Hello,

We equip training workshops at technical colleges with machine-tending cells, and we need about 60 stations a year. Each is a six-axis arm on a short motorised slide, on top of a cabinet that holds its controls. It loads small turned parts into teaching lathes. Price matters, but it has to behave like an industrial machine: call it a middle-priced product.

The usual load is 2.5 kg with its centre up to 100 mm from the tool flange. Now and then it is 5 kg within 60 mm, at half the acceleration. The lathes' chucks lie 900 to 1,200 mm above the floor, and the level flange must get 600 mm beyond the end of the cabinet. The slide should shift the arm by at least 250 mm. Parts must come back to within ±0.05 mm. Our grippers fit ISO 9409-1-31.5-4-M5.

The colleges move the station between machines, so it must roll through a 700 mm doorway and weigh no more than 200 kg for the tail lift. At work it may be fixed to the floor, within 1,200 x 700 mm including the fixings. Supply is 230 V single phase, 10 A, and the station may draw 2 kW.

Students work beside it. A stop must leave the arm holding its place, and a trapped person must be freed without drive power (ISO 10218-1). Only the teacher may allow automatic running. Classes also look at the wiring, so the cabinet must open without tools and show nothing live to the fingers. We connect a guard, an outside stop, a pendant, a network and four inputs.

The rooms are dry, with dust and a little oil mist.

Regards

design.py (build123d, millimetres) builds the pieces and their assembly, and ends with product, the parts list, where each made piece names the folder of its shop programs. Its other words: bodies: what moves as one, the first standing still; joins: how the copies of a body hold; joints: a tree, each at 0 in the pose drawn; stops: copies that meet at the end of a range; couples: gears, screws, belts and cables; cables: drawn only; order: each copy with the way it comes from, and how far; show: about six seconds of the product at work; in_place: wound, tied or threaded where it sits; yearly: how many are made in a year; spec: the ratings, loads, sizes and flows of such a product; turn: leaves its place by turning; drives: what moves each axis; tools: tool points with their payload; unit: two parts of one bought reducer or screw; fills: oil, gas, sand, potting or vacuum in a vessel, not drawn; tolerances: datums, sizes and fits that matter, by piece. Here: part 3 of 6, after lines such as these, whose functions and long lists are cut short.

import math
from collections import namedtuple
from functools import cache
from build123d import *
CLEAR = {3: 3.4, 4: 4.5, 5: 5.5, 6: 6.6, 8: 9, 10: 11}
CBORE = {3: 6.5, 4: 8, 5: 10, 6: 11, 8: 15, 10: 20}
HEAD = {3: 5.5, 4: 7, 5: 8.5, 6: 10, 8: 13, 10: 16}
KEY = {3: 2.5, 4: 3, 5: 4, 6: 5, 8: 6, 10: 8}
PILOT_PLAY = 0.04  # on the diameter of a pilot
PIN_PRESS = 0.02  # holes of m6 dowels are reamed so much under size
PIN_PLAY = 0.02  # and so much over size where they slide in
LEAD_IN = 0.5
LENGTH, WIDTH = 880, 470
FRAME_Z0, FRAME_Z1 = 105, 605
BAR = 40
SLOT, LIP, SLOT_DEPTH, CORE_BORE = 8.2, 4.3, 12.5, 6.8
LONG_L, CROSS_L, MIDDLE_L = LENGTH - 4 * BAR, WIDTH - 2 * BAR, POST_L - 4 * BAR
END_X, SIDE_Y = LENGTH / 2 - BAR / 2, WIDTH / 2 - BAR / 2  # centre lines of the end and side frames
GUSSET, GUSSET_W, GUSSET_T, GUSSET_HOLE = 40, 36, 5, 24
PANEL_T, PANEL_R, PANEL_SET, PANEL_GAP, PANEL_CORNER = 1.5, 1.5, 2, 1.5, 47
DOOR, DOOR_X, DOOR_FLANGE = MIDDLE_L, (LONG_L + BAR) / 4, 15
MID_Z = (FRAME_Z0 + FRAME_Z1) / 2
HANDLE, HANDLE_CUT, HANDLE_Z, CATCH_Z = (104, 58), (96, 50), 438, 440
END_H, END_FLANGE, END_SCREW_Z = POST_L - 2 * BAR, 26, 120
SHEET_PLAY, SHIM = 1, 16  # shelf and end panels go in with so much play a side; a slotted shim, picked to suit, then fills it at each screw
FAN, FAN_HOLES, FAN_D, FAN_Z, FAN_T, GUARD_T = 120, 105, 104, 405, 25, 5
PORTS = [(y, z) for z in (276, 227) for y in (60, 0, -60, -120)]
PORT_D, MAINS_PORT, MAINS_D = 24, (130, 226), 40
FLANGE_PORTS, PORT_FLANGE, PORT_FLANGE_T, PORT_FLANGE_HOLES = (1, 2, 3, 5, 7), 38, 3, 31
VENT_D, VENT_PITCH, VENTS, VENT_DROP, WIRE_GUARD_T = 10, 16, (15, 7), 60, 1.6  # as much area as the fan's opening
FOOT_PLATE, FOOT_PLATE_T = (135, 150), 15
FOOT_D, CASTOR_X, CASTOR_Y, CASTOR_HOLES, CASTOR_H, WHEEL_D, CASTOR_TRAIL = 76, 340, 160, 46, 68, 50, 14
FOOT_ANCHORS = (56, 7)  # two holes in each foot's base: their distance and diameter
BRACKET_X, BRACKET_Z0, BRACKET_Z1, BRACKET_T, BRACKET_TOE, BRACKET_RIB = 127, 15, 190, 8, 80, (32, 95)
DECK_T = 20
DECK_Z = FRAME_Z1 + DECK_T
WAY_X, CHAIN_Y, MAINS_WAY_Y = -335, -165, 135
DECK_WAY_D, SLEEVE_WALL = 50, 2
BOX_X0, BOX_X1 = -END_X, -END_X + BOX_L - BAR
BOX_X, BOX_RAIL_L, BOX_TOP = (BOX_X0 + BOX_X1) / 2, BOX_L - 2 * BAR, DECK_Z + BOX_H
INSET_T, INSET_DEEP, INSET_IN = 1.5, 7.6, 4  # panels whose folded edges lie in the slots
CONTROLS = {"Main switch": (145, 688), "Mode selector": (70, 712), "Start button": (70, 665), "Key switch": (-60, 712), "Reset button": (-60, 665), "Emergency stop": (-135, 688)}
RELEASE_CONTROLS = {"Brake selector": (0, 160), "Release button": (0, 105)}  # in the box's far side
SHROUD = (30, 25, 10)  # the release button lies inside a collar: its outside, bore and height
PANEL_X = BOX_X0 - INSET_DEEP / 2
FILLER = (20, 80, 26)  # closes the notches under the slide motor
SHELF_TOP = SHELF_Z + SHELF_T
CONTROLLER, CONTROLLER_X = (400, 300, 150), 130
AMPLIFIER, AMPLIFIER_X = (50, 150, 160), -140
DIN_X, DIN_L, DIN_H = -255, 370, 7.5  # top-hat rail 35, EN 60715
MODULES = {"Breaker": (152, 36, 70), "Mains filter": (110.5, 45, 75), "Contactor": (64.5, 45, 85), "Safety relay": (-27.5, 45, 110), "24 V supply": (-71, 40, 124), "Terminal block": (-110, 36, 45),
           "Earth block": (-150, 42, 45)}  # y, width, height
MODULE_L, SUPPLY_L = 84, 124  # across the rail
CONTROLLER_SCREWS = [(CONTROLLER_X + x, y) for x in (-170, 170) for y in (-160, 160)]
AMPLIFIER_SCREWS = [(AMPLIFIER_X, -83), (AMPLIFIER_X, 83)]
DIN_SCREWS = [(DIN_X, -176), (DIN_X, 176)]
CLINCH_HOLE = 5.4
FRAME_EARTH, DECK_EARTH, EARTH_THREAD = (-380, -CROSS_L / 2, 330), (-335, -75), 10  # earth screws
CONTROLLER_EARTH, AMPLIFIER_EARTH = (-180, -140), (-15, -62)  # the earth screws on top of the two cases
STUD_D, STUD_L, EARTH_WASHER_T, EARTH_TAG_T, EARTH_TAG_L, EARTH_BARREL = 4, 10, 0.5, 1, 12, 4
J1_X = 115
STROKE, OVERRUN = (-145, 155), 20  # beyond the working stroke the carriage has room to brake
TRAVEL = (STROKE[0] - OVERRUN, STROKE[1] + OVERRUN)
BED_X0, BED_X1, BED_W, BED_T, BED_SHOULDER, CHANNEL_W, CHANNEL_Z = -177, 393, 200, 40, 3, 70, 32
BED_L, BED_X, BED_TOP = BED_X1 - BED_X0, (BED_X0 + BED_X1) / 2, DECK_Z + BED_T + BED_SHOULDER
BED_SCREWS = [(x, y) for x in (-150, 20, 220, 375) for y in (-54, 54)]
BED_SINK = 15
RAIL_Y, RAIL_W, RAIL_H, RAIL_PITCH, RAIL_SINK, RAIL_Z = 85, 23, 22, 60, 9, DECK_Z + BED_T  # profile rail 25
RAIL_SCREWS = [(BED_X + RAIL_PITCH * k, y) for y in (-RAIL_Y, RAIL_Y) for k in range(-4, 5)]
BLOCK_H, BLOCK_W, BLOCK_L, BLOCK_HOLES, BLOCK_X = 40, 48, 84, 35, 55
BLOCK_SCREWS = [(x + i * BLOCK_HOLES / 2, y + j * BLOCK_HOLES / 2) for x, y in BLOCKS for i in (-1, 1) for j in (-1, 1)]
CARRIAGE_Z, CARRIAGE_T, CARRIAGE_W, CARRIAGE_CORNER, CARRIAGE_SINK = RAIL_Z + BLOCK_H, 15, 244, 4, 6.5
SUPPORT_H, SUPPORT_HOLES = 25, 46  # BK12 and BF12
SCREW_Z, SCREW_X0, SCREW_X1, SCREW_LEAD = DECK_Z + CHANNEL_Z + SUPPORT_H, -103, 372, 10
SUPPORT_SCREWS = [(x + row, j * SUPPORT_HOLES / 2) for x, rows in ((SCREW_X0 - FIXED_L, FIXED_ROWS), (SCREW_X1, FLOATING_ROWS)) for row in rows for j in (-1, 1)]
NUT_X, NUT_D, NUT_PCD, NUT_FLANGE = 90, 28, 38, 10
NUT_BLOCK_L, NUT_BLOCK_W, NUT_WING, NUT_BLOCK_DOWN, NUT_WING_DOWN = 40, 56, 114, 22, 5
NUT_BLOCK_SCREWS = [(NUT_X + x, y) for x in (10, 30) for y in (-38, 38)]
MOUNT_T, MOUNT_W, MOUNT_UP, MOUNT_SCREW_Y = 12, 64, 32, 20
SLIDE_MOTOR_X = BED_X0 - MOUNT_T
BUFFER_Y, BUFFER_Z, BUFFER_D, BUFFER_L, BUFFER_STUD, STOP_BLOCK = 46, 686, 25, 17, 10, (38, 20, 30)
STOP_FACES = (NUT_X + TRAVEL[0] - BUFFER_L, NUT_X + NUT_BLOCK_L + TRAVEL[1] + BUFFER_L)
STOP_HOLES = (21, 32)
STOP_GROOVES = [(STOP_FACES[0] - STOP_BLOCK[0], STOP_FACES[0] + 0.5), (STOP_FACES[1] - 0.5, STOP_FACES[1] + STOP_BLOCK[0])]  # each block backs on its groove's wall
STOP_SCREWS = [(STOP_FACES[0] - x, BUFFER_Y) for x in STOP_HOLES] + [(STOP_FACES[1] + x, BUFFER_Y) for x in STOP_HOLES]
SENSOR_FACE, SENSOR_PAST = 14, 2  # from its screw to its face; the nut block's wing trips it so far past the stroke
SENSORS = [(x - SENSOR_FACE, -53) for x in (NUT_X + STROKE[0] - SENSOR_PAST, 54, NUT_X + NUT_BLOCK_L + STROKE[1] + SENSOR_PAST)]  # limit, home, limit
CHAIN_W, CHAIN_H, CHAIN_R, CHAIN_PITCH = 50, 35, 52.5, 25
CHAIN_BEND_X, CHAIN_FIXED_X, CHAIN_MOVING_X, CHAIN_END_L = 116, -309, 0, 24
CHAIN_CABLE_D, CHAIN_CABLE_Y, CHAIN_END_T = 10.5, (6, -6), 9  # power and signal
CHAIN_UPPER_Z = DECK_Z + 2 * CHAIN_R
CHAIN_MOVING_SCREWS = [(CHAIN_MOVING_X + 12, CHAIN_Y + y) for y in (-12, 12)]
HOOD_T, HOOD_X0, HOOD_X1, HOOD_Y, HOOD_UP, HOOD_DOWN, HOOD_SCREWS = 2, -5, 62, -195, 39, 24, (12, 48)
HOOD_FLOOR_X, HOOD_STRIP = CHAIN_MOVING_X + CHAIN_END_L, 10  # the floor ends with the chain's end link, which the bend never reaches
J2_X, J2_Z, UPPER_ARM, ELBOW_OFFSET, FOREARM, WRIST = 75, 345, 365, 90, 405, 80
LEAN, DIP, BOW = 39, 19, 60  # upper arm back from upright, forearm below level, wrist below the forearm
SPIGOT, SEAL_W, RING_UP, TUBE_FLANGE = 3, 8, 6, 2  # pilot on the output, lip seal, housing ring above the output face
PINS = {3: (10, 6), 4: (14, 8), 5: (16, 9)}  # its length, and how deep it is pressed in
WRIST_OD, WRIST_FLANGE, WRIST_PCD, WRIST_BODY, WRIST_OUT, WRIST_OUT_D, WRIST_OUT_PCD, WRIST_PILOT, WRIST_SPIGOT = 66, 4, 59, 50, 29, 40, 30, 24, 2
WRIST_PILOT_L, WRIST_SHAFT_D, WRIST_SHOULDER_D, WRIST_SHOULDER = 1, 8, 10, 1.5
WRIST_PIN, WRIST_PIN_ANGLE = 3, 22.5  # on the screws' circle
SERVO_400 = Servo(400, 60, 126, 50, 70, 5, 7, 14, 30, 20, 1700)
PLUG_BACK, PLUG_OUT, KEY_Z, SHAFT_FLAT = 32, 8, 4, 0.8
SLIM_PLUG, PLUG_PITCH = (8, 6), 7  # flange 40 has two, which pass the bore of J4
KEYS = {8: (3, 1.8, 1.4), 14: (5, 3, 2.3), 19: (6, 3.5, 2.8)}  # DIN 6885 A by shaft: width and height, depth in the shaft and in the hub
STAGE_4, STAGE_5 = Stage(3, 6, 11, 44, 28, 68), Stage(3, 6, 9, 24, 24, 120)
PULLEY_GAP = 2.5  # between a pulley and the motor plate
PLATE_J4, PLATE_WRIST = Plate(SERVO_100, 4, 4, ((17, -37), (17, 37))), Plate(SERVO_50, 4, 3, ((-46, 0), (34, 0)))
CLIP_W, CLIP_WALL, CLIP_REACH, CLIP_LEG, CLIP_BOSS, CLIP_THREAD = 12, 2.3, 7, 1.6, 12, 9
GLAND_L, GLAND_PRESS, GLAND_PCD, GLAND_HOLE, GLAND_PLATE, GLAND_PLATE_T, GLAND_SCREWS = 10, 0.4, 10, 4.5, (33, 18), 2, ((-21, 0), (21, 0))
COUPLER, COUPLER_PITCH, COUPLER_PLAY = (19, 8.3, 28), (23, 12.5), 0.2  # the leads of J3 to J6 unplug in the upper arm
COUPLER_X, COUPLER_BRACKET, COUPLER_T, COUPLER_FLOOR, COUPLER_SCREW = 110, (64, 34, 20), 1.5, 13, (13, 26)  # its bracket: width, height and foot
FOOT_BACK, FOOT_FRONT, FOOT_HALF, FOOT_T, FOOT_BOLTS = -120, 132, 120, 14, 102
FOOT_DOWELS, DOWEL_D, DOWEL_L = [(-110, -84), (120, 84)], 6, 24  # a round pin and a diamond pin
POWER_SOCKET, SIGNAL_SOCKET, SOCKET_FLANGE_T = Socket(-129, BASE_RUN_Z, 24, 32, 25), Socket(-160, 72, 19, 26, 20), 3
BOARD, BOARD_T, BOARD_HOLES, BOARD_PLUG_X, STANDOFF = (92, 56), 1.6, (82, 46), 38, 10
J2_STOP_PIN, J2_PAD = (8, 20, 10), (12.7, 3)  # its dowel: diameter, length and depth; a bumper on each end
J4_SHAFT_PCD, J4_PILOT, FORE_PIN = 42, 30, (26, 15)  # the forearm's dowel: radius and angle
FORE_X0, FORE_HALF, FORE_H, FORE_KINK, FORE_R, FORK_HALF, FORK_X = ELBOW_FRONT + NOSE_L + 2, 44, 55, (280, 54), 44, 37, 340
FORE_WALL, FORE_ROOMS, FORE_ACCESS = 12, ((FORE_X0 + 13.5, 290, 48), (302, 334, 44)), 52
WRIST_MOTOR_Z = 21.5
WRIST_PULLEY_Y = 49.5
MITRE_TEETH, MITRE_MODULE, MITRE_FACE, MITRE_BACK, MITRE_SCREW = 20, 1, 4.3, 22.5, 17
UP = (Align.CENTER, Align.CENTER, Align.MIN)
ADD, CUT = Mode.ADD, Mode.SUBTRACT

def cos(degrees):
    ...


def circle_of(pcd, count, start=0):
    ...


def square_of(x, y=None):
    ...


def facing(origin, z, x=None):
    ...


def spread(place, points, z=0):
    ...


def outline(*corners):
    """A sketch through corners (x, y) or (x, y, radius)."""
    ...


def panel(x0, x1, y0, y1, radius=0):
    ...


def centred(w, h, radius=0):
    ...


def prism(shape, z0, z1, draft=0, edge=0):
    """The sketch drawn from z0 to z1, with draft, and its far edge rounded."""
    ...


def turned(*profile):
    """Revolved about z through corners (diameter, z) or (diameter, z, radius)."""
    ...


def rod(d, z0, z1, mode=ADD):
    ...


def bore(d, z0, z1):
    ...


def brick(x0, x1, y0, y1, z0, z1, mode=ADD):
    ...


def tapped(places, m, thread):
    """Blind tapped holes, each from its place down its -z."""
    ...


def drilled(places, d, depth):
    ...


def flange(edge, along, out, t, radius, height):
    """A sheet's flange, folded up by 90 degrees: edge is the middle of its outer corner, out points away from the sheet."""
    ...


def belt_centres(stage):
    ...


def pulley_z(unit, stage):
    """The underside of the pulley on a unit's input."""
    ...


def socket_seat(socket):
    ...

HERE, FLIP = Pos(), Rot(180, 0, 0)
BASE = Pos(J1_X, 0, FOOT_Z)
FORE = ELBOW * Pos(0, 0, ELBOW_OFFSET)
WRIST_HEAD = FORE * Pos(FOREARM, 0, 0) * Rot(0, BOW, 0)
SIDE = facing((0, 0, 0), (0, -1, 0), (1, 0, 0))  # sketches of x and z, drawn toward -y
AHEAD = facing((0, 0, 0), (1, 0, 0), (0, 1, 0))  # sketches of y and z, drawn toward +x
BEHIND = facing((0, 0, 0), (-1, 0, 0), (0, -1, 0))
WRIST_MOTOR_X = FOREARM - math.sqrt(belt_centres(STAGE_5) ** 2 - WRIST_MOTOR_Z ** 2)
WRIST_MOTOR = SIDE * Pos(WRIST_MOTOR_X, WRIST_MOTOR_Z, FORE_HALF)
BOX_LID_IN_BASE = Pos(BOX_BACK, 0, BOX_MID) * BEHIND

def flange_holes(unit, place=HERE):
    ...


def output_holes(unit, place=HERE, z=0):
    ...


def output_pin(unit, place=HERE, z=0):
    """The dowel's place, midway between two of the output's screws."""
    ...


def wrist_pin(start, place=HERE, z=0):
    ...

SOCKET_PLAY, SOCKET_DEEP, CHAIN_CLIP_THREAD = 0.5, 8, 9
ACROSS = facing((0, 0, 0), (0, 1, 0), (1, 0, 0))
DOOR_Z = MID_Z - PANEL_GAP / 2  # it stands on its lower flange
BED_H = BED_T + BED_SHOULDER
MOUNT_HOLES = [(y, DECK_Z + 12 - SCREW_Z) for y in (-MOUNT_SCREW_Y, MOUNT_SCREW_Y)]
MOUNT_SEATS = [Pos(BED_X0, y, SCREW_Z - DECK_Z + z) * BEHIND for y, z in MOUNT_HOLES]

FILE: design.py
def make_bed():
    with BuildPart() as bed:
        brick(BED_X0, BED_X1, -BED_W / 2, BED_W / 2, 0, BED_T)
        brick(BED_X0, BED_X1, RAIL_W / 2 - RAIL_Y, RAIL_Y - RAIL_W / 2, 0, BED_H)  # its shoulders align the rails
        brick(BED_X0, BED_X1, -CHANNEL_W / 2, CHANNEL_W / 2, CHANNEL_Z, BED_H, CUT)
        for x0, x1 in STOP_GROOVES:
            brick(x0, x1, 0, BED_W / 2, BED_T, BED_H, CUT)
        with Locations(*BED_SCREWS):
            bore(CLEAR[8], 0, BED_H)
            bore(CBORE[8], BED_H - BED_SINK, BED_H)
        tapped(MOUNT_SEATS, 6, 15)
        tapped(spread(HERE, RAIL_SCREWS, BED_T), 6, 14)
        tapped(spread(HERE, SUPPORT_SCREWS, CHANNEL_Z), 6, 14)
        tapped(spread(HERE, STOP_SCREWS, BED_T), 6, 14)
        tapped(spread(HERE, SENSORS, BED_H), 3, 8)
    return bed.part


CARRIAGE_X0, CARRIAGE_X1 = FOOT_BACK, FOOT_FRONT
CARRIAGE_SUNK = BLOCK_SCREWS + [(x - J1_X, y) for x, y in NUT_BLOCK_SCREWS]
HOOD_SEATS = [Pos(x - J1_X, -CARRIAGE_W / 2, CARRIAGE_T / 2) * SIDE for x in HOOD_SCREWS]


def make_carriage():
    with BuildPart() as plate:
        extrude(panel(CARRIAGE_X0, CARRIAGE_X1, -CARRIAGE_W / 2, CARRIAGE_W / 2, CARRIAGE_CORNER), CARRIAGE_T)
        with Locations(*CARRIAGE_SUNK):
            bore(CLEAR[6], 0, CARRIAGE_T)
            bore(CBORE[6], CARRIAGE_T - CARRIAGE_SINK, CARRIAGE_T)
        drilled(spread(HERE, square_of(2 * FOOT_BOLTS), CARRIAGE_T), 10, CARRIAGE_T)
        drilled(spread(HERE, FOOT_DOWELS, CARRIAGE_T), DOWEL_D - PIN_PRESS, CARRIAGE_T)
        tapped(HOOD_SEATS, 5, 9)
    return plate.part


NUT_BLOCK_UP = CARRIAGE_Z - SCREW_Z
NUT_HOLES = circle_of(NUT_PCD, 4, 45)
NUT_BLOCK_SEATS = [facing((y, NUT_BLOCK_UP, x - NUT_X), (0, 1, 0)) for x, y in NUT_BLOCK_SCREWS]


def nut_block_plan():
    w, wing = NUT_BLOCK_W / 2, NUT_WING / 2
    half = [(w, -NUT_BLOCK_DOWN, 2), (w, -NUT_WING_DOWN, 8), (wing, -NUT_WING_DOWN, 1), (wing, NUT_BLOCK_UP, 1)]
    return outline(*half, *[(-x, y, r) for x, y, r in half[::-1]])


def make_nut_block():
    with BuildPart() as block:
        extrude(nut_block_plan(), NUT_BLOCK_L)
        bore(NUT_D + PILOT_PLAY, 0, NUT_BLOCK_L)
        tapped(spread(FLIP, NUT_HOLES), 5, 12)
        tapped(NUT_BLOCK_SEATS, 6, 13)
    return block.part


MOUNT_DOWN = SCREW_Z - DECK_Z - 1


def make_motor_mount():
    with BuildPart() as mount:
        brick(-MOUNT_W / 2, MOUNT_W / 2, -MOUNT_DOWN, MOUNT_UP, 0, MOUNT_T)
        drilled(spread(HERE, MOUNT_HOLES, MOUNT_T), CLEAR[6], MOUNT_T)
        bore(SERVO_400.pilot + PILOT_PLAY, 0, MOUNT_T)
        drilled(spread(HERE, circle_of(SERVO_400.pcd, 4, 45), MOUNT_T), 5, MOUNT_T)
    return mount.part


BUFFER_SEAT = Pos(0, 0, BUFFER_Z - RAIL_Z) * BEHIND


@cache
def make_stop_block():
    l, w, h = STOP_BLOCK
    with BuildPart() as block:
        brick(0, l, -w / 2, w / 2, 0, h)
        drilled([Pos(x, 0, h) for x in STOP_HOLES], CLEAR[6], h)
        tapped([BUFFER_SEAT], 6, BUFFER_STUD + 2)
    return block.part


HOOD_CHEEK = [(HOOD_X0, 2 * HOOD_T), (HOOD_FLOOR_X, 2 * HOOD_T), (HOOD_FLOOR_X, 2 * HOOD_T + 5), (HOOD_X1, 2 * HOOD_T + 5), (HOOD_X1, HOOD_UP), (HOOD_X0 + 36, HOOD_UP), (HOOD_X0, 2 * HOOD_T + 6)]
HOOD_Z = CHAIN_UPPER_Z - HOOD_T
HOOD_SCREW_DROP = HOOD_Z - CARRIAGE_Z - CARRIAGE_T / 2

def make_chain_bracket():
    """A floor for the chain's moving end, a cheek folded up, and a leg folded down to the carriage."""
    t, mid, length, side = HOOD_T, (HOOD_X0 + HOOD_X1) / 2, HOOD_X1 - HOOD_X0, -CARRIAGE_W / 2
    with BuildPart() as leg:
        flange((mid, -side, -t), length, (0, -1, 0), t, t, HOOD_DOWN)
    with BuildPart() as bracket:
        extrude(panel(HOOD_X0, HOOD_FLOOR_X, HOOD_Y + 2 * t, side - 2 * t), t)
        extrude(panel(HOOD_X0, HOOD_X1, side - 2 * t - HOOD_STRIP, side - 2 * t), t)
        flange(((HOOD_X0 + HOOD_FLOOR_X) / 2, HOOD_Y, 0), HOOD_FLOOR_X - HOOD_X0, (0, -1, 0), t, t, 2 * t + 1)
        add(SIDE * prism(outline(*HOOD_CHEEK), -HOOD_Y - t, -HOOD_Y))
        add(FLIP * leg.part)
        drilled([Pos(x, side - t, -HOOD_SCREW_DROP) * SIDE for x in HOOD_SCREWS], CLEAR[5], t)
        drilled(spread(HERE, CHAIN_MOVING_SCREWS, t), CLEAR[5], t)
    return bracket.part


# ---------------------------------------------------------------- bought parts, to their outside sizes

def socket_hole(af, z, depth):
    add(Solid.extrude(Face(Wire.make_polygon([(x, y, z) for x, y in circle_of(af / cos(30), 6)])), (0, 0, -depth)), mode=CUT)


@cache
def make_cap_screw(m, length):  # ISO 4762
    with BuildPart() as screw:
        add(turned((0, -length), (0.8 * m, -length), (m, 0.1 * m - length), (m, 0), (HEAD[m], 0), (HEAD[m], 0.9 * m), (HEAD[m] - 0.2 * m, m), (0, m)))
        socket_hole(KEY[m], m, 0.55 * m)
    return screw.part


@cache
def make_button_screw(m, length):  # ISO 7380
    d, h = {3: 5.7, 4: 7.6, 5: 9.5, 6: 10.5, 8: 14}[m], 0.55 * m
    with BuildPart() as screw:
        add(turned((0, -length), (0.8 * m, -length), (m, 0.1 * m - length), (m, 0), (d, 0), (d, 0.15 * h), (0.8 * d, 0.7 * h), (0.45 * d, h), (0, h)))
        socket_hole({3: 2, 4: 2.5, 5: 3, 6: 4, 8: 5}[m], h, 0.6 * h)
    return screw.part


@cache
def make_sunk_screw(length):  # ISO 10642 M8
    with BuildPart() as screw:
        add(turned((0, -length), (6.4, -length), (8, 0.8 - length), (8, -4.96), (17.9, 0), (0, 0)))
        socket_hole(5, 0, 3)
    return screw.part


@cache
def make_set_screw(m, length):  # ISO 4026
    with BuildPart() as screw:
        add(turned((0, -length), (0.7 * m, -length), (m, 0.15 * m - length), (m, 0), (0, 0)))
        socket_hole(m / 2, 0, m / 2)
    return screw.part


@cache
def make_dowel(d, length):  # ISO 2338
    return turned((0, 0), (0.8 * d, 0), (d, 0.1 * d), (d, length - 0.1 * d), (0.8 * d, length), (0, length))


def make_diamond_pin():
    """Its upper half bears on two lands only, which look toward +y and -y."""
    d, land = DOWEL_D, 0.9
    with BuildPart() as pin:
        add(make_dowel(d, DOWEL_L))
        for way in (-1, 1):
            add(prism(outline((way * land, -d / 2), (way * d, -d / 2), (way * d, d / 2), (way * land, d / 2), (way * d / 3, 0)), DOWEL_L / 2, DOWEL_L), mode=CUT)
    return pin.part


@cache
def make_nut(m, af, height):
    with BuildPart() as nut:
        with BuildSketch():
            RegularPolygon(af / 2, 6, major_radius=False)
            Circle(m / 2, mode=CUT)
        extrude(amount=height)
    return nut.part


@cache
def make_ring(inner, outer, width):
    return turned((inner, 0), (outer, 0), (outer, width), (inner, width))


@cache
def make_inner_ring(d, outer, width):
    return make_ring(d, d + 0.3 * (outer - d), width)


@cache
def make_outer_ring(d, outer, width):
    gap = d + 0.3 * (outer - d) + 0.2
    return turned((gap, 0.4), (outer - 0.3 * (outer - d), 0.4), (outer - 0.3 * (outer - d), 0), (outer, 0), (outer, width), (outer - 0.3 * (outer - d), width), (outer - 0.3 * (outer - d), width - 0.4), (gap, width - 0.4))


@cache
def make_lip_seal(d, outer):  # ISO 6194
    """Case and lip are drawn free, a little into their seats."""
    w, outer = SEAL_W, outer + 0.3
    return turned((outer, 0), (outer, w), (d + 1, w), (d - 0.6, w - 4.5), (d + 2, w - 6), (d + 3, w - 2), (outer - 3, w - 2), (outer - 3, 0))


SLOT_NUT_T = 6.4


@cache
def make_slot_nut(m):
    """The profile's face is z = 0 and the slot runs along x."""
    half = [(3.9, 1.2 - LIP), (3.9, -LIP), (6.75, -LIP), (6.75, -LIP - 4), (4.6, -LIP - SLOT_NUT_T)]
    with BuildPart() as nut:
        extrude(AHEAD * outline(*half, *[(-y, z) for y, z in half[::-1]]), 10, both=True)
        bore(m, 0, -12)
    return nut.part


@cache
def make_shim():
    """Its slot opens toward +x."""
    with BuildPart() as shim:
        extrude(centred(SHIM, SHIM, 2), SHEET_PLAY)
        bore(CLEAR[5], 0, SHEET_PLAY)
        brick(0, SHIM, -CLEAR[5] / 2, CLEAR[5] / 2, 0, SHEET_PLAY, CUT)
    return shim.part


@cache
def make_corner_bracket():
    g, t = GUSSET, GUSSET_T
    with BuildPart() as bracket:
        extrude(outline((0, 0), (g, 0), (g, t), (t, g), (0, g)), GUSSET_W / 2, both=True)
        brick(t, g, t, g, 3 - GUSSET_W / 2, GUSSET_W / 2 - 3, CUT)
        drilled(GUSSET_SEATS, CLEAR[8], t)
    return bracket.part


GUSSET_SEATS = [facing((GUSSET_HOLE, GUSSET_T, 0), (0, 1, 0), (1, 0, 0)), facing((GUSSET_T, GUSSET_HOLE, 0), (1, 0, 0), (0, 1, 0))]


@cache
def make_handle():
    """Recessed pull; the door's face is z = 0 and its back looks up."""
    (w, h), (cw, ch) = HANDLE, HANDLE_CUT
    with BuildPart() as pull:
        add(prism(panel(-w / 2, w / 2, -h / 2, h / 2, 4), 0, -3, edge=1.5))
        brick(0.1 - cw / 2, cw / 2 - 0.1, 0.1 - ch / 2, ch / 2 - 0.1, 0, 18)
        brick(2 - cw / 2, cw / 2 - 2, 2 - ch / 2, ch / 2 - 2, 0, 16, CUT)
        add(prism(panel(-36, 36, 2 - ch / 2, 2, 2), -3, 0), mode=CUT)
        for way in (-1, 1):  # barbs
            add(AHEAD * prism(outline((way * (ch / 2 - 0.2), PANEL_T), (way * (ch / 2 + 0.5), PANEL_T), (way * (ch / 2 - 0.2), 7)), -15, 15))
    return pull.part


CATCH_T, CATCH_FACE = 4, PANEL_SET + PANEL_T - BAR / 2


@cache
def make_catch():
    """On the post's face at z = 0, with its magnet toward -y."""
    with BuildPart() as catch:
        brick(-22, 22, CATCH_FACE + 0.8, 9, 0, CATCH_T)
        brick(-22, 22, CATCH_FACE + 0.8, CATCH_FACE + 10, 0, 15)
        add(make_catch_magnet(), mode=CUT)
        bore(CLEAR[5], 0, CATCH_T)
    return catch.part


@cache
def make_catch_magnet():
    return prism(panel(-16, 16, CATCH_FACE, CATCH_FACE + 8) + panel(-19, 19, CATCH_FACE + 4, CATCH_FACE + 8), 4, 13)


FOOT_L, FOOT_NUT = FRAME_Z0 + 15, (16, 24, 8)


@cache
def make_levelling_foot():
    with BuildPart() as foot:
        add(turned((0, 0), (FOOT_D - 6, 0), (FOOT_D, 5), (FOOT_D, 15, 3), (30, 22), (16, 22), (16, FOOT_L - 1), (14, FOOT_L), (0, FOOT_L)))
        with Locations((0, 0, 22)):
            add(make_nut(*FOOT_NUT))
        drilled(spread(HERE, circle_of(FOOT_ANCHORS[0], 2), 22), FOOT_ANCHORS[1], 22)
    return foot.part


WHEEL_Z = WHEEL_D / 2 - CASTOR_H


@cache
def make_castor_fork():
    x = -CASTOR_TRAIL
    with BuildPart() as fork:
        extrude(panel(-30, 30, -30, 30, 5), -2.5)
        drilled(spread(HERE, square_of(CASTOR_HOLES)), CLEAR[6], 2.5)
        rod(44, -2.5, -7)
        rod(46, -7, -13)
        add(SIDE * prism(outline((-20, -13), (20, -13), (x + 8, WHEEL_Z - 9, 6), (x - 12, WHEEL_Z - 6, 6)), -13.5, 13.5))
        brick(-40, 30, -11, 11, -70, -15, CUT)
        add(SIDE * prism(outline((-18, -13), (-18, -15.5), (-40, -15.5), (-54, -9), (-54, -6.5), (-39, -13)), -11, 11))  # brake pedal
        with Locations(Pos(x, 0, WHEEL_Z) * SIDE):
            rod(8, -16, 16)
    return fork.part


@cache
def make_castor_wheel():
    return turned((8.1, -10), (WHEEL_D, -10, 4), (WHEEL_D, 10, 4), (8.1, 10))


def make_fan():
    with BuildPart() as fan:
        extrude(panel(-FAN / 2, FAN / 2, -FAN / 2, FAN / 2, 6), FAN_T)
        bore(FAN - 5, 0, FAN_T)
        rod(42, 2, FAN_T)
        with PolarLocations(0, 4):
            brick(0, FAN / 2 - 1, -2, 2, FAN_T - 2, FAN_T)
        with PolarLocations(0, 7):
            with Locations(Pos(37, 0, 11) * Rot(35, 0, 0)):
                Box(36, 24, 1.5)
        drilled(spread(HERE, square_of(FAN_HOLES), FAN_T), CLEAR[4], FAN_T)
    return fan.part


def make_fan_filter():
    with BuildPart() as guard:
        extrude(panel(-FAN / 2, FAN / 2, -FAN / 2, FAN / 2, 6), GUARD_T)
        bore(FAN - 8, 2, GUARD_T)
        with GridLocations(7, 1, 13, 1):
            brick(-1.5, 1.5, -26, 26, 0, 2, CUT)
        drilled(spread(HERE, square_of(FAN_HOLES), GUARD_T), CLEAR[4], GUARD_T)
    return guard.part


def make_wire_guard():
    w = WIRE_GUARD_T
    with BuildPart() as guard:
        with BuildSketch():
            for d in range(FAN - 6, 20, -16):
                Circle(d / 2)
                Circle(d / 2 - w, mode=CUT)
            for angle in (-45, 45):
                Rectangle(FAN_HOLES / cos(45), w, rotation=angle)
            with Locations(*square_of(FAN_HOLES)):
                Circle(4.5)
                Circle(CLEAR[4] / 2, mode=CUT)
        extrude(amount=w)
    return guard.part


SOCKET_L = 24


@cache
def make_panel_socket(d):
    return turned((0, 5), (d - 5, 5), (d - 5, -1.5), (d + 3, -1.5), (d + 3, 0), (d, 0), (d, 12), (d - 4, 12), (d - 4, SOCKET_L), (0, SOCKET_L))


@cache
def make_flange_socket():
    """Its flange lies behind the panel."""
    d, back = PORT_D, PANEL_T + PORT_FLANGE_T
    with BuildPart() as socket:
        add(turned((0, 5), (d - 5, 5), (d - 5, -1.5), (d, -1.5), (d, 12), (d - 4, 12), (d - 4, SOCKET_L), (0, SOCKET_L)))
        add(prism(centred(PORT_FLANGE, PORT_FLANGE, 3), PANEL_T, back))
        bore(d - 5, 0, 5)
        drilled(spread(HERE, square_of(PORT_FLANGE_HOLES), back), 3, PORT_FLANGE_T)
    return socket.part


BEZEL, BARREL_L, CONTACTS_L = 9, 14, 46


@cache
def make_bezel(square=0):
    with BuildPart() as bezel:
        add(turned((0, -BEZEL), (27, -BEZEL), (30, 2 - BEZEL), (30, 0), (22, 0), (22, BARREL_L), (0, BARREL_L)))
        if square:
            extrude(panel(-square / 2, square / 2, -square / 2, square / 2, 3), -BEZEL)
    return bezel.part


def make_shrouded_bezel():
    d, hole, high = SHROUD
    with BuildPart() as bezel:
        add(make_bezel())
        add(turned((hole, -BEZEL), (hole, -BEZEL - high), (d, -BEZEL - high), (d, 2 - BEZEL), (hole, 2 - BEZEL)))
    return bezel.part


@cache
def make_button_head():
    return turned((0, 0), (23, 0), (23, 6, 2), (0, 6))


def make_mushroom():
    return turned((0, 0), (20, 0), (20, 9), (40, 12), (40, 22, 6), (0, 26))


@cache
def make_grip(d, length, height, thick=8):
    with BuildPart() as grip:
        rod(d, 0, 3)
        add(prism(panel(-thick / 2, thick / 2, -length / 2, length / 2, thick / 2 - 0.2), 3, height))
    return grip.part


CONTACT_FLOOR = CONTACTS_L - 3


@cache
def make_contact_block():
    with BuildPart() as block:
        brick(-15, 15, -20, 20, 0, CONTACTS_L)
        bore(22, 0, BARREL_L + 1)
        with GridLocations(14, 26, 2, 2):
            bore(6, CONTACT_FLOOR, CONTACTS_L)
    return block.part


EAR_T = 2
CONTROLLER_EARTH_SEAT, AMPLIFIER_EARTH_SEAT = Pos(*CONTROLLER_EARTH, CONTROLLER[2]) * Rot(0, 0, 180), Pos(*AMPLIFIER_EARTH, AMPLIFIER[2]) * Rot(0, 0, 180)


def make_controller():
    l, w, h = CONTROLLER
    with BuildPart() as case:
        Box(l, w, h, align=UP)
        Box(l, w + 40, EAR_T, align=UP)
        with Locations((0, -w / 2, h / 2), (0, w / 2, h / 2)):
            with GridLocations(20, 1, 16, 1):
                Box(8, 4, h - 50, mode=CUT)
        drilled(spread(Pos(-CONTROLLER_X, 0), CONTROLLER_SCREWS, EAR_T), CLEAR[4], EAR_T)
        drilled([CONTROLLER_EARTH_SEAT], 4, EARTH_THREAD)
    return case.part


def make_amplifier():
    l, w, h = AMPLIFIER
    with BuildPart() as case:
        Box(l, w, h, align=UP)
        Box(l, w + 30, EAR_T, align=UP)
        drilled(spread(Pos(-AMPLIFIER_X, 0), AMPLIFIER_SCREWS, EAR_T), CLEAR[4], EAR_T)
        drilled([AMPLIFIER_EARTH_SEAT], 4, EARTH_THREAD)
    return case.part


def make_din_rail():
    half = [(13.5, 0), (13.5, DIN_H - 1), (17.5, DIN_H - 1), (17.5, DIN_H), (12.5, DIN_H), (12.5, 1)]
    with BuildPart() as rail:
        add(SIDE * prism(outline(*half, *[(-x, z) for x, z in half[::-1]]), -DIN_L / 2, DIN_L / 2))
        drilled(spread(Pos(-DIN_X, 0), DIN_SCREWS, 1), CLEAR[4], 1)
    return rail.part


@cache
def make_module(name):
    _, w, h = MODULES[name]
    end = (SUPPLY_L if name == "24 V supply" else MODULE_L) / 2
    half = [(17.5, DIN_H), (17.5, DIN_H - 1), (16.7, DIN_H - 1), (17.5, 3), (end, 3), (end, h - 22), (24, h - 22), (24, h)]
    return SIDE * prism(outline(*half, *[(-x, z) for x, z in half[::-1]]), -w / 2, w / 2)


def rail_section(play=0):
    half = [(RAIL_W / 2 + play, -play), (RAIL_W / 2 + play, 10), (8.3 + play, 12.8), (8.3 + play, 15), (RAIL_W / 2 + play, 17.6), (RAIL_W / 2 + play, 21 + play), (10.4, RAIL_H + play)]
    return AHEAD * outline(*half, *[(-y, z) for y, z in half[::-1]])


@cache
def make_guide_rail():
    with BuildPart() as rail:
        extrude(rail_section(), BED_L / 2, both=True)
        with Locations(*[(x - BED_X, 0, RAIL_H) for x, y in RAIL_SCREWS if y > 0]):
            CounterBoreHole(3.5, 5.5, RAIL_SINK)
    return rail.part


@cache
def make_guide_block():
    with BuildPart() as block:
        brick(-29, 29, -BLOCK_W / 2, BLOCK_W / 2, 5.5, BLOCK_H)
        brick(-BLOCK_L / 2, BLOCK_L / 2, 0.7 - BLOCK_W / 2, BLOCK_W / 2 - 0.7, 5.5, BLOCK_H - 1.7)
        extrude(rail_section(0.15), BLOCK_L, both=True, mode=CUT)
        drilled(spread(HERE, square_of(BLOCK_HOLES), BLOCK_H), 6, 9)
    return block.part


SCREW_L, JOURNAL, DRIVE_END = SCREW_X1 - SCREW_X0, 36, 15


def make_ball_screw():
    end = -JOURNAL - DRIVE_END
    return turned((0, end), (10, end), (10, -JOURNAL), (12, -JOURNAL), (12, 0), (16, 0), (16, SCREW_L), (10, SCREW_L), (10, SCREW_L + 11), (0, SCREW_L + 11))


def make_ball_nut():
    with BuildPart() as nut:
        rod(48, -NUT_FLANGE, 0)
        brick(-30, 30, -20, 20, -NUT_FLANGE, 0, Mode.INTERSECT)
        rod(NUT_D, 0, 47)
        bore(16, -NUT_FLANGE, 47)
        drilled(spread(HERE, NUT_HOLES), CLEAR[5], NUT_FLANGE)
    return nut.part


SUPPORT_EAR = 32.5


@cache
def make_screw_support(length, rows, journal):
    half = [(30, -SUPPORT_H), (30, SUPPORT_EAR - SUPPORT_H), (17, SUPPORT_EAR - SUPPORT_H), (17, 18)]
    with BuildPart() as support:
        extrude(outline(*half, *[(-x, y) for x, y in half[::-1]]), length)
        bore(journal + 6.2, 0, length)
        drilled([facing((x, SUPPORT_EAR - SUPPORT_H, z), (0, 1, 0)) for x in (-SUPPORT_HOLES / 2, SUPPORT_HOLES / 2) for z in rows], CLEAR[6], SUPPORT_EAR)
    return support.part


COUPLING_L = 33


def make_coupling():
    with BuildPart() as coupling:
        rod(32, 0, COUPLING_L)
        bore(SERVO_400.shaft, 0, 15)
        bore(10, 15, COUPLING_L)
        for z in (11, 21):
            add(Pos(0, 0, z) * make_ring(28, 34, 1), mode=CUT)
    return coupling.part


@cache
def make_buffer():
    return turned((0, -BUFFER_STUD), (6, -BUFFER_STUD), (6, 0), (BUFFER_D, 0), (BUFFER_D, BUFFER_L, 2), (0, BUFFER_L))


@cache
def make_bumper():
    size, t = J2_PAD
    return prism(centred(size, size, 1), 0, t)


def make_notch_filler():
    with BuildPart() as foam:
        Box(*FILLER, align=UP)
    return foam.part


SENSOR_H = 8


@cache
def make_sensor():
    with BuildPart() as sensor:
        brick(-7, SENSOR_FACE + 7, -5, 5, 0, SENSOR_H)
        bore(CLEAR[3], 0, SENSOR_H)
        bore(6, SENSOR_H - 3.5, SENSOR_H)
    return sensor.part


CHAIN_SPLIT = TRAVEL[0]  # from the middle of the bend


def chain_run(band, links, width, half, cheek):
    """Cheeks along the band, with a joint and two cross bars at each link."""
    with BuildSketch() as side:
        add(band)
        with Locations(*[p * Pos(CHAIN_PITCH / 2, y) for p in links for y in (half, -half)]):
            Rectangle(2, 10, mode=CUT)
    with BuildSketch() as bars:
        with Locations(*[p * Pos(0, y) for p in links for y in (half - 2, 2 - half)]):
            Rectangle(11, 3)
    with BuildPart() as run:
        for z in (-width / 2, width / 2 - cheek):
            extrude(Pos(0, 0, z) * side.sketch, cheek)
        extrude(bars.sketch, width / 2 - cheek, both=True)
    return run.part


def lower_links(x0, x1):
    return [Pos(-CHAIN_PITCH * k, -CHAIN_R) for k in range(20) if x0 + 6 < -CHAIN_PITCH * k < x1 - 6]


def strain_relief(x, y):
    """The clamp on an end link that grips both cables; y is their height."""
    brick(x - 4, x, y - CHAIN_H / 2, y + 9, -15, 15)
    drilled([Pos(x, y, -z) * AHEAD for z in CHAIN_CABLE_Y], CHAIN_CABLE_D, 4)


def make_chain_run():
    """The links that stay on the deck; drawn in x and z from the middle of the bend."""
    r, h, end = CHAIN_R, CHAIN_H / 2, CHAIN_FIXED_X - CHAIN_BEND_X
    with BuildPart() as chain:
        add(chain_run(panel(end, CHAIN_SPLIT, -r - h, h - r), lower_links(end + CHAIN_END_L, CHAIN_SPLIT), CHAIN_W, h, 3))
        brick(end, end + CHAIN_END_L, -r - h, 4 - r - h, -CHAIN_W / 2, CHAIN_W / 2)
        drilled([facing((end + 12, 4 - r - h, z), (0, 1, 0)) for z in (-12, 12)], CLEAR[5], 4)
        strain_relief(end + CHAIN_END_L, -r)
    return chain.part


def make_chain_bend():
    """The links that travel; those that it takes up from the deck are drawn within the others."""
    r, h, end, tail = CHAIN_R, CHAIN_H / 2, CHAIN_MOVING_X - CHAIN_BEND_X, CHAIN_SPLIT - STROKE[1] - 2
    start = CHAIN_SPLIT - TRAVEL[0] + 0.5
    upper = [Pos(-CHAIN_PITCH * k, r) * Rot(0, 0, 180) for k in range(int(-end / CHAIN_PITCH))]
    with BuildSketch() as band:
        Circle(r + h)
        Circle(r - h, mode=CUT)
        add(panel(-100, start, -100, 0), mode=CUT)
        add(panel(-100, 0, 0, 100), mode=CUT)
        add(panel(end, 0, r - h, r + h))
    with BuildPart() as chain:
        add(chain_run(band.sketch, upper + [Rot(0, 0, 30 * k) * Pos(0, -r) for k in range(1, 6)], CHAIN_W, h, 6))
        add(chain_run(panel(tail, start + 4, 4.2 - r - h, h - 4.2 - r), lower_links(CHAIN_FIXED_X + CHAIN_END_L - CHAIN_BEND_X - TRAVEL[0], start), CHAIN_W - 6.4, h - 4.2, 3))
        brick(end, end + CHAIN_END_L, r - h, r - h + CHAIN_END_T, -CHAIN_W / 2, CHAIN_W / 2)
        drilled([facing((end + 12, r - h, z), (0, -1, 0)) for z in (-12, 12)], 5, CHAIN_END_T)
        strain_relief(end + CHAIN_END_L, r)
    return chain.part


@cache
def make_servo_case(s):
    """Flange face on z = 0, shaft up; the plug stands on +x."""
    half, cap = s.flange / 2, 22
    with BuildPart() as case:
        extrude(panel(-half, half, -half, half, s.m / 2), cap - s.length)
        for x, y in circle_of(s.pcd, 4, 45):  # grooves for the screws' heads
            r = HEAD[s.m] / 2 + 0.7
            add(prism(panel(*sorted((x - math.copysign(r, x), 3 * x)), *sorted((y - math.copysign(r, y), 3 * y)), r - 0.1), -s.length, -s.ear), mode=CUT)
        rod(0.9 * s.flange - 2, -s.length, cap - s.length)
        rod(s.pilot, 0, 2.5)
        with Locations((half + PLUG_OUT / 2, 0, PLUG_BACK - s.length)):
            if s.flange > 40:
                Box(PLUG_OUT, 14, 16)
            else:
                with Locations(*[(0, 0, way * PLUG_PITCH / 2) for way in (-1, 1)]):
                    Box(PLUG_OUT, *SLIM_PLUG)
        drilled(spread(HERE, circle_of(s.pcd, 4, 45)), CLEAR[s.m], s.ear)
        bore(s.shaft + 0.2, 2.5, -40)
    return case.part


def key_plan(s):
    with BuildSketch() as plan:
        SlotOverall(s.key_l, KEYS[s.shaft][0], rotation=90)
    return plan.sketch


def key_top(shaft):
    size, sunk, _ = KEYS[shaft]
    return shaft / 2 - sunk + size


@cache
def make_servo_shaft(s, keyed=True):
    """With its key, which looks toward +x."""
    with BuildPart() as shaft:
        rod(s.shaft, -39.8, s.shaft_l)
        if keyed:
            extrude(Plane.YZ * Pos(0, KEY_Z + s.key_l / 2) * key_plan(s), key_top(s.shaft))
    return shaft.part


@cache
def make_unit_housing(u):
    with BuildPart() as case:
        add(turned((u.shaft + 0.4, -u.depth), (u.body - 1.6, -u.depth), (u.body, 0.8 - u.depth), (u.body, 0), (u.od, 0), (u.od, u.flange), (u.body, u.flange), (u.body, u.out - SPIGOT - 1),
                   (u.out_d + 0.4, u.out - SPIGOT - 1), (u.out_d + 0.4, 2), (u.shaft + 0.4, 2)))
        drilled(flange_holes(u, Pos(0, 0, u.flange)), u.m + 0.5, u.flange)
    return case.part


@cache
def make_unit_output(u):
    with BuildPart() as disc:
        add(turned((u.shaft + 0.4, 2.2), (u.out_d, 2.2), (u.out_d, u.out - LEAD_IN), (u.out_d - 2 * LEAD_IN, u.out), (u.shaft + 0.4, u.out)))
        drilled(output_holes(u, z=u.out), u.out_m, 2.5 * u.out_m)
        drilled([output_pin(u, z=u.out)], u.pin + PIN_PLAY, PINS[u.pin][1])
    return disc.part


@cache
def make_unit_input(u):
    with BuildPart() as shaft:
        add(turned((u.bore, u.low), (u.in_d, u.low), (u.in_d, -u.depth - 0.4), (u.shaft, -u.depth - 0.4), (u.shaft, u.out - 1), (u.bore, u.out - 1)))
        drilled(spread(Pos(0, 0, u.low) * FLIP, circle_of(u.in_pcd, 6)), u.in_m, 5)
    return shaft.part


@cache
def make_wrist_housing(start):
    top, hole = WRIST_OUT - WRIST_SPIGOT - 1, WRIST_SHOULDER_D + 0.2
    with BuildPart() as case:
        add(turned((hole, -WRIST_PILOT_L), (WRIST_PILOT, -WRIST_PILOT_L), (WRIST_PILOT, 0), (WRIST_OD, 0), (WRIST_OD, WRIST_FLANGE), (WRIST_BODY, WRIST_FLANGE), (WRIST_BODY, top - 0.8), (WRIST_BODY - 1.6, top),
                   (WRIST_OUT_D + 0.4, top), (WRIST_OUT_D + 0.4, 15), (hole, 15)))
        drilled(spread(HERE, circle_of(WRIST_PCD, 6, start), WRIST_FLANGE), CLEAR[3], WRIST_FLANGE)
    return case.part


@cache
def make_wrist_output(start):
    with BuildPart() as disc:
        add(turned((0, 15.2), (WRIST_OUT_D, 15.2), (WRIST_OUT_D, WRIST_OUT - LEAD_IN), (WRIST_OUT_D - 2 * LEAD_IN, WRIST_OUT), (0, WRIST_OUT)))
        drilled(spread(HERE, circle_of(WRIST_OUT_PCD, 4, start), WRIST_OUT), 4, 9)
        drilled([wrist_pin(start, z=WRIST_OUT)], WRIST_PIN + PIN_PLAY, PINS[WRIST_PIN][1])
    return disc.part


@cache
def make_wrist_input(length):
    with BuildPart() as shaft:
        rod(WRIST_SHAFT_D, -length, 0)
        rod(WRIST_SHOULDER_D, -WRIST_SHOULDER, 15)
        brick(4 - SHAFT_FLAT, 8, -8, 8, -length, min(12 - length, -2.5), CUT)
    return shaft.part


def tooth_form(pitch):
    """HTD: the land inside the pitch line, the tooth's depth and half its width, and the belt's back."""
    return 0.12 * pitch, 0.4 * pitch, 0.3 * pitch, 0.24 * pitch


def toothed(stage, teeth):
    land, depth, half, _ = tooth_form(stage.pitch)
    r, rim = teeth * stage.pitch / (2 * math.pi) - land, (stage.width - stage.belt - 1) / 2
    with BuildSketch() as wheel:
        Circle(r)
        with PolarLocations(r, teeth):
            add(outline((0.5, -half - 0.2), (0.5, half + 0.2), (-depth, 0.7 * half), (-depth, -0.7 * half)), mode=CUT)
    with BuildPart() as pulley:
        extrude(wheel.sketch, stage.width)
        for z in (0, stage.width - rim):
            rod(2 * r + stage.pitch + 0.5, z, z + rim)
    return pulley.part


def pulley_screw(shaft):
    return (4, 8) if shaft > 8 else (3, 4)


@cache
def make_shaft_pulley(stage, shaft, keyed=True):
    with BuildPart() as pulley:
        add(toothed(stage, stage.motor))
        bore(shaft, 0, stage.width)
        if keyed:
            size, _, deep = KEYS[shaft]
            brick(0, shaft / 2 + deep, -size / 2, size / 2, 0, stage.width, CUT)
        with Locations(Pos(0, 0, stage.width / 2) * AHEAD):
            bore(pulley_screw(shaft)[0], 0, 40)
    return pulley.part


@cache
def make_input_pulley(u, stage):
    with BuildPart() as pulley:
        add(toothed(stage, stage.driven))
        bore(u.bore, 0, stage.width)
        bore(u.in_d + PILOT_PLAY, stage.width - SPIGOT, stage.width)
        drilled(spread(HERE, circle_of(u.in_pcd, 6), stage.width), CLEAR[u.in_m], stage.width)
    return pulley.part


@cache
def make_belt(stage):
    """Round the driven pulley at the origin and the motor's toward -x; drawn without its teeth."""
    land, _, _, back = tooth_form(stage.pitch)
    r1, r2, c = *(n * stage.pitch / (2 * math.pi) for n in (stage.driven, stage.motor)), belt_centres(stage)
    s = (r1 - r2) / c
    k = math.sqrt(1 - s * s)

    def loop(h):
        a, b = (-(r1 + h) * s, (r1 + h) * k), (-c - (r2 + h) * s, (r2 + h) * k)
        with BuildSketch() as face:
            with BuildLine():
                ThreePointArc(a, (r1 + h, 0), (a[0], -a[1]))
                Line((a[0], -a[1]), (b[0], -b[1]))
                ThreePointArc((b[0], -b[1]), (-c - r2 - h, 0), b)
                Line(b, a)
            make_face()
        return face.sketch

    with BuildPart() as belt:
        extrude(loop(back), stage.belt / 2, both=True)
        extrude(loop(-land), stage.belt / 2, both=True, mode=CUT)
    return belt.part


@cache
def make_mitre_gear():
    """The cones' apex is the origin."""
    m, n = MITRE_MODULE, MITRE_TEETH
    r, near = m * n / 2, 1 - MITRE_FACE / (m * n / 2 / cos(45))
    flank = [(-1.25 * m, 0.92 * m), (0, 0.7 * m), (0.5 * m, 0.5 * m), (m, 0.27 * m)]  # height on the back cone, half the thickness
    big = [Vector(r + h * cos(45), w, r - h * cos(45)) for h, w in flank + [(h, -w) for h, w in flank[::-1]]]
    tooth = Solid.make_loft([Wire.make_polygon(big), Wire.make_polygon([p * near for p in big])], ruled=True)
    root, back = r - 1.2 * m * cos(45), r + 1.2 * m * cos(45)
    with BuildPart() as gear:
        add(turned((8, back * near + 0.5), (2 * root * near - 1, back * near + 0.5), (2 * root * near, back * near), (2 * root, back), (16, back + 1.1), (16, MITRE_BACK - 1), (10.4, MITRE_BACK - 1), (10.4, MITRE_BACK), (8, MITRE_BACK)))
        with PolarLocations(0, n):
            add(tooth)
        with Locations(Pos(0, 0, MITRE_SCREW) * AHEAD):
            bore(3, 0, 9)
    return gear.part


SOCKET_NOSE, PLUG_Z, PLUG_NOSE = 14, 27, 18


def make_base_socket(socket):
    """The wall's face is z = 0; its four screws clock the keyway."""
    d, t = socket.d, SOCKET_FLANGE_T
    with BuildPart() as shell:
        extrude(centred(socket.flange, socket.flange, 3), t)
        add(turned((0, -SOCKET_DEEP), (d - 1, -SOCKET_DEEP), (d, 0.5 - SOCKET_DEEP), (d, 0), (d - 4, 0), (d - 4, SOCKET_NOSE - LEAD_IN), (d - 5, SOCKET_NOSE), (0, SOCKET_NOSE)))
        brick(-1.5, 1.5, d / 2 - 3.5, d / 2, t, SOCKET_NOSE, CUT)  # keyway
        drilled(spread(HERE, square_of(socket.holes), t), CLEAR[3], t)
    return shell.part


def make_base_plug(socket):
    """The cable leaves toward +y."""
    d, t = socket.d, SOCKET_FLANGE_T
    with BuildPart() as plug:
        rod(d, t, PLUG_Z + 7)
        brick(-7, 7, 0, PLUG_NOSE, PLUG_Z - 7, PLUG_Z + 7)
        bore(d - 4, t, SOCKET_NOSE + 0.5)
        brick(-1.5, 1.5, d / 2 - 3.5, d / 2 - 1.5, t, SOCKET_NOSE + 0.5)  # key
    return plug.part


def make_gland_insert():
    """Drawn free; its slits are left out"""
    with BuildPart() as insert:
        rod(J4_PILOT + GLAND_PRESS, 0, GLAND_L)
        drilled(spread(HERE, circle_of(GLAND_PCD, 4, 45), GLAND_L), GLAND_HOLE, GLAND_L)
    return insert.part


@cache
def make_coupler():
    """Plug and socket as mated; the bracket's face is z = 0."""
    w, h, length = COUPLER
    with BuildPart() as pair:
        Box(w, h, length)
        brick(-w / 2 - 1.5, w / 2 + 1.5, -h / 2, h / 2, -1.5, 0)
        brick(-3, 3, -h / 2, h / 2 + 2, -10, -3)  # latch
        for way in (-1, 1):  # barbs
            add(SIDE * prism(outline((way * (w / 2 - 0.1), COUPLER_T), (way * (w / 2 + 0.6), COUPLER_T), (way * (w / 2 - 0.1), 7)), -2, 2))
    return pair.part


def make_blanking_plug():
    d = FORE_ACCESS
    return turned((0, 1.5), (d + 5, 1.5), (d + 5, 0), (d, 0), (d, -6.7), (d + 1, -6.7), (d - 1, -9.5), (d - 3, -9.5), (d - 3, 0), (0, 0))


@cache
def make_deck_sleeve():
    d, hole = DECK_WAY_D + 0.5, DECK_WAY_D - 2 * SLEEVE_WALL
    return turned((hole, -2, 1), (d + 5, -2), (d + 5, 0), (d, 0), (d, DECK_T), (hole, DECK_T, 1))


@cache
def make_clinch_nut():
    return turned((4, -0.9), (CLINCH_HOLE, -0.9), (CLINCH_HOLE, 0), (7.9, 0), (7.9, 2), (4, 2))


@cache
def make_earth_stud():
    return turned((0, 0), (STUD_D, 0), (STUD_D, STUD_L - 0.5), (STUD_D - 1, STUD_L), (0, STUD_L))


@cache
def make_earth_terminal():
    with BuildPart() as tag:
        rod(8, 0, EARTH_TAG_T)
        brick(0, EARTH_TAG_L, -EARTH_BARREL / 2, EARTH_BARREL / 2, 0, EARTH_TAG_T)
        add(Pos(0, 0, EARTH_BARREL / 2 + 0.2) * AHEAD * turned((0, EARTH_TAG_L - 6), (EARTH_BARREL, EARTH_TAG_L - 6), (EARTH_BARREL, EARTH_TAG_L), (0, EARTH_TAG_L)))
        bore(4.3, 0, EARTH_TAG_T)
    return tag.part


@cache
def make_p_clip(d, mouth=0):
    """The bundle runs along y, and the screw lies at +x; a snap-in holder has a mouth."""
    axis, screw = d / 2 + CLIP_WALL, d / 2 + CLIP_REACH
    with BuildPart() as clip:
        brick(0, screw + 5.5, -CLIP_W / 2, CLIP_W / 2, 0, CLIP_LEG)
        with Locations(Pos(0, 0, axis) * SIDE):
            rod(2 * axis - 0.2, -CLIP_W / 2, CLIP_W / 2)
            bore(d, -CLIP_W / 2, CLIP_W / 2)
        if mouth:
            brick(-mouth / 2, mouth / 2, -CLIP_W, CLIP_W, axis, 2 * axis, CUT)
        drilled([Pos(screw, 0, CLIP_LEG)], CLEAR[5], CLIP_LEG)
    return clip.part


# ---------------------------------------------------------------- where the copies go

def on_all(places, *locals_):
    return [p * q for p in places for q in locals_]


def lift(places, z):
    return [p * Pos(0, 0, z) for p in places]


def clamp_screw(pulley, stage, shaft, keyed=True):
    """The set screw bears on the key, or on the shaft's flat."""
    tip = key_top(shaft) if keyed else shaft / 2 - SHAFT_FLAT
    return pulley * Pos(tip + pulley_screw(shaft)[1], 0, stage.width / 2) * AHEAD


def pressed(place, d):
    return [place * Pos(0, 0, -PINS[d][1])]

def belt_drive(tag, joint, unit, stage, plate, roll):
    """A hollow unit's pulley, tube and seal, and the motor that drives it; roll turns the motor's plug."""
    z = pulley_z(unit, stage)
    seat = joint * Pos(-belt_centres(stage), 0, z - PULLEY_GAP - plate.t)
    wheel = seat * Pos(0, 0, plate.t + PULLEY_GAP)
    return {
        **motor_on_plate(tag, seat, plate, roll, wheel, stage),
        f"{tag} plate screw": [p * FLIP for p in spread(seat, plate.ears)],
        f"{tag} input pulley": [joint * Pos(0, 0, z)],
        f"{tag} pulley screw": spread(joint * Pos(0, 0, z) * FLIP, circle_of(unit.in_pcd, 6)),
        f"{tag} belt": [joint * Pos(0, 0, z + stage.width / 2)],
        f"{tag} reducer housing": [joint], f"{tag} reducer output": [joint], f"{tag} reducer input": [joint],
        f"{tag} cable tube": [joint * Pos(0, 0, unit.out)],
        f"{tag} flange screw": flange_holes(unit, joint * Pos(0, 0, unit.flange)),
        f"{tag} output screw": output_holes(unit, joint, unit.out + unit.grip),
        f"{tag} dowel": pressed(output_pin(unit, joint, unit.out) * FLIP, unit.pin),
        f"{tag} seal": [joint * Pos(0, 0, unit.out + RING_UP - SEAL_W)],
    }


def motor_on_plate(tag, seat, plate, roll, wheel, stage):
    s = plate.servo
    return {
        f"{tag} motor plate": [seat], f"{tag} motor": [seat * Rot(0, 0, roll)], f"{tag} motor shaft": [seat],
        f"{tag} motor screw": spread(seat * FLIP, circle_of(s.pcd, 4, 45), s.ear),
        f"{tag} motor pulley": [wheel], f"{tag} motor set screw": [clamp_screw(wheel, stage, s.shaft)],
    }


def wrist_drive(tag, side):
    seat = FORE * side * WRIST_MOTOR
    out = WRIST_PULLEY_Y - FORE_HALF
    wheel = FORE * side * SIDE * Pos(FOREARM, 0, WRIST_PULLEY_Y)
    return {
        **motor_on_plate(tag, seat, PLATE_WRIST, 180, seat * Pos(0, 0, out), STAGE_5),
        f"{tag} plate screw": spread(seat, PLATE_WRIST.ears, PLATE_WRIST.t),
        f"{tag} input pulley": [wheel], f"{tag} input set screw": [clamp_screw(wheel, STAGE_5, WRIST_SHAFT_D, False)],
        f"{tag} belt": [wheel * Pos(0, 0, STAGE_5.width / 2) * Rot(0, 0, -math.degrees(math.atan2(WRIST_MOTOR_Z, FOREARM - WRIST_MOTOR_X)))],
    }


def corners_of(centre, along, w, h):
    """A bracket in each corner of an opening."""
    u, up = Vector(along), Vector(0, 0, 1)
    return [facing(Vector(centre) + u * (i * w / 2) + up * (j * h / 2), (u * -i).cross(up * -j), u * -i) for i in (-1, 1) for j in (-1, 1)]


ALONG_X, ALONG_Y = facing((0, 0, 0), (1, 0, 0), (0, 0, 1)), facing((0, 0, 0), (0, 1, 0), (0, 0, 1))
AROUND = [HERE, Rot(0, 0, 180)]
DOORS = on_all(AROUND, *[facing((x, PANEL_SET - WIDTH / 2, DOOR_Z), (0, 1, 0), (-1, 0, 0)) for x in (-DOOR_X, DOOR_X)])
PORT_PANEL, END_PANEL = on_all(AROUND, Pos(PANEL_SET - LENGTH / 2, 0, MID_Z) * AHEAD)
OPERATOR_PANEL = Pos(PANEL_X, 0, DECK_Z) * AHEAD
CARRIER_AT = OPERATOR_PANEL * Pos(0, 0, INSET_T)
BOX_BACK_AT = Pos(BOX_X1 + INSET_DEEP / 2, 0, DECK_Z) * BEHIND
RELEASE_PANEL, BOX_SIDE = [Pos(BOX_X, 0, DECK_Z + BAR - SLOT_DEPTH) * turn * Pos(0, SIDE_Y + INSET_DEEP / 2, 0) * SIDE for turn in AROUND]
GUSSETS = [p for y in (-SIDE_Y, SIDE_Y) for x in (-DOOR_X, DOOR_X) for p in corners_of((x, y, MID_Z), (1, 0, 0), DOOR, DOOR)] + [
    p for x in (-END_X, END_X) for p in corners_of((x, 0, MID_Z), (0, 1, 0), CROSS_L, END_H)]
CATCHES = on_all(AROUND, *[Pos(x + i * DOOR / 2, -SIDE_Y, CATCH_Z) * facing((0, 0, 0), (-i, 0, 0), (0, 0, i)) for x in (-DOOR_X, DOOR_X) for i in (-1, 1)])
BRACKETS = on_all(AROUND, *[Pos(x, -WIDTH / 2, 0) * SIDE for x in (-BRACKET_X, BRACKET_X)], *[Pos(-LENGTH / 2, y, 0) * BEHIND for y in (-SIDE_Y, SIDE_Y)])
FOOT_PLATES = on_all(AROUND, Pos(-LENGTH / 2, -WIDTH / 2, FRAME_Z0 - FOOT_PLATE_T / 2), Pos(-LENGTH / 2, WIDTH / 2, FRAME_Z0 - FOOT_PLATE_T / 2) * FLIP)
PLATE_Z = FRAME_Z0 - FOOT_PLATE_T
CASTORS = spread(HERE, square_of(2 * CASTOR_X, 2 * CASTOR_Y), PLATE_Z)
FAN_AT = PORT_PANEL * Pos(0, FAN_Z - MID_Z, PANEL_T)
PORT_PLACES = spread(PORT_PANEL, [(y, z - MID_Z) for y, z in PORTS])
ROUND_PORTS = [p for k, p in enumerate(PORT_PLACES) if k not in FLANGE_PORTS]
MAINS_AT = PORT_PANEL * Pos(MAINS_PORT[0], MAINS_PORT[1] - MID_Z)
CONTROL_AT = {name: OPERATOR_PANEL * Pos(y, z - DECK_Z) for name, (y, z) in CONTROLS.items()}
RELEASE_AT = {name: RELEASE_PANEL * Pos(*at) for name, at in RELEASE_CONTROLS.items()}
CONTROLLER_AT, AMPLIFIER_AT = Pos(CONTROLLER_X, 0, SHELF_TOP), Pos(AMPLIFIER_X, 0, SHELF_TOP)
SCREW_AXIS = Pos(0, 0, SCREW_Z)
SLIDE_MOTOR = SCREW_AXIS * Pos(SLIDE_MOTOR_X, 0, 0) * AHEAD
NUT_AT = SCREW_AXIS * Pos(NUT_X, 0, 0) * AHEAD
STOP_BLOCKS = [Pos(STOP_FACES[0], BUFFER_Y, RAIL_Z) * Rot(0, 0, 180), Pos(STOP_FACES[1], BUFFER_Y, RAIL_Z)]
CHAIN_AT = Pos(CHAIN_BEND_X, CHAIN_Y, DECK_Z + CHAIN_R + CHAIN_H / 2) * SIDE
CARRIAGE_AT = Pos(J1_X, 0, CARRIAGE_Z)
BOX_LID_AT, SOCKETS = BASE * BOX_LID_IN_BASE, [BASE * socket_seat(socket) for socket in (POWER_SOCKET, SIGNAL_SOCKET)]
BOARD_AT = BOX_LID_AT * FLIP * Pos(0, 0, STANDOFF) * Rot(0, 0, 180)
CROSS = WRIST_HEAD * ACROSS * Rot(0, 0, -BOW)
MITRES = [CROSS, WRIST_HEAD * AHEAD * Rot(0, 0, 180 / MITRE_TEETH + BOW % (360 / MITRE_TEETH))]
Stud = namedtuple("Stud", "sheet place t")  # its terminal lies toward +x
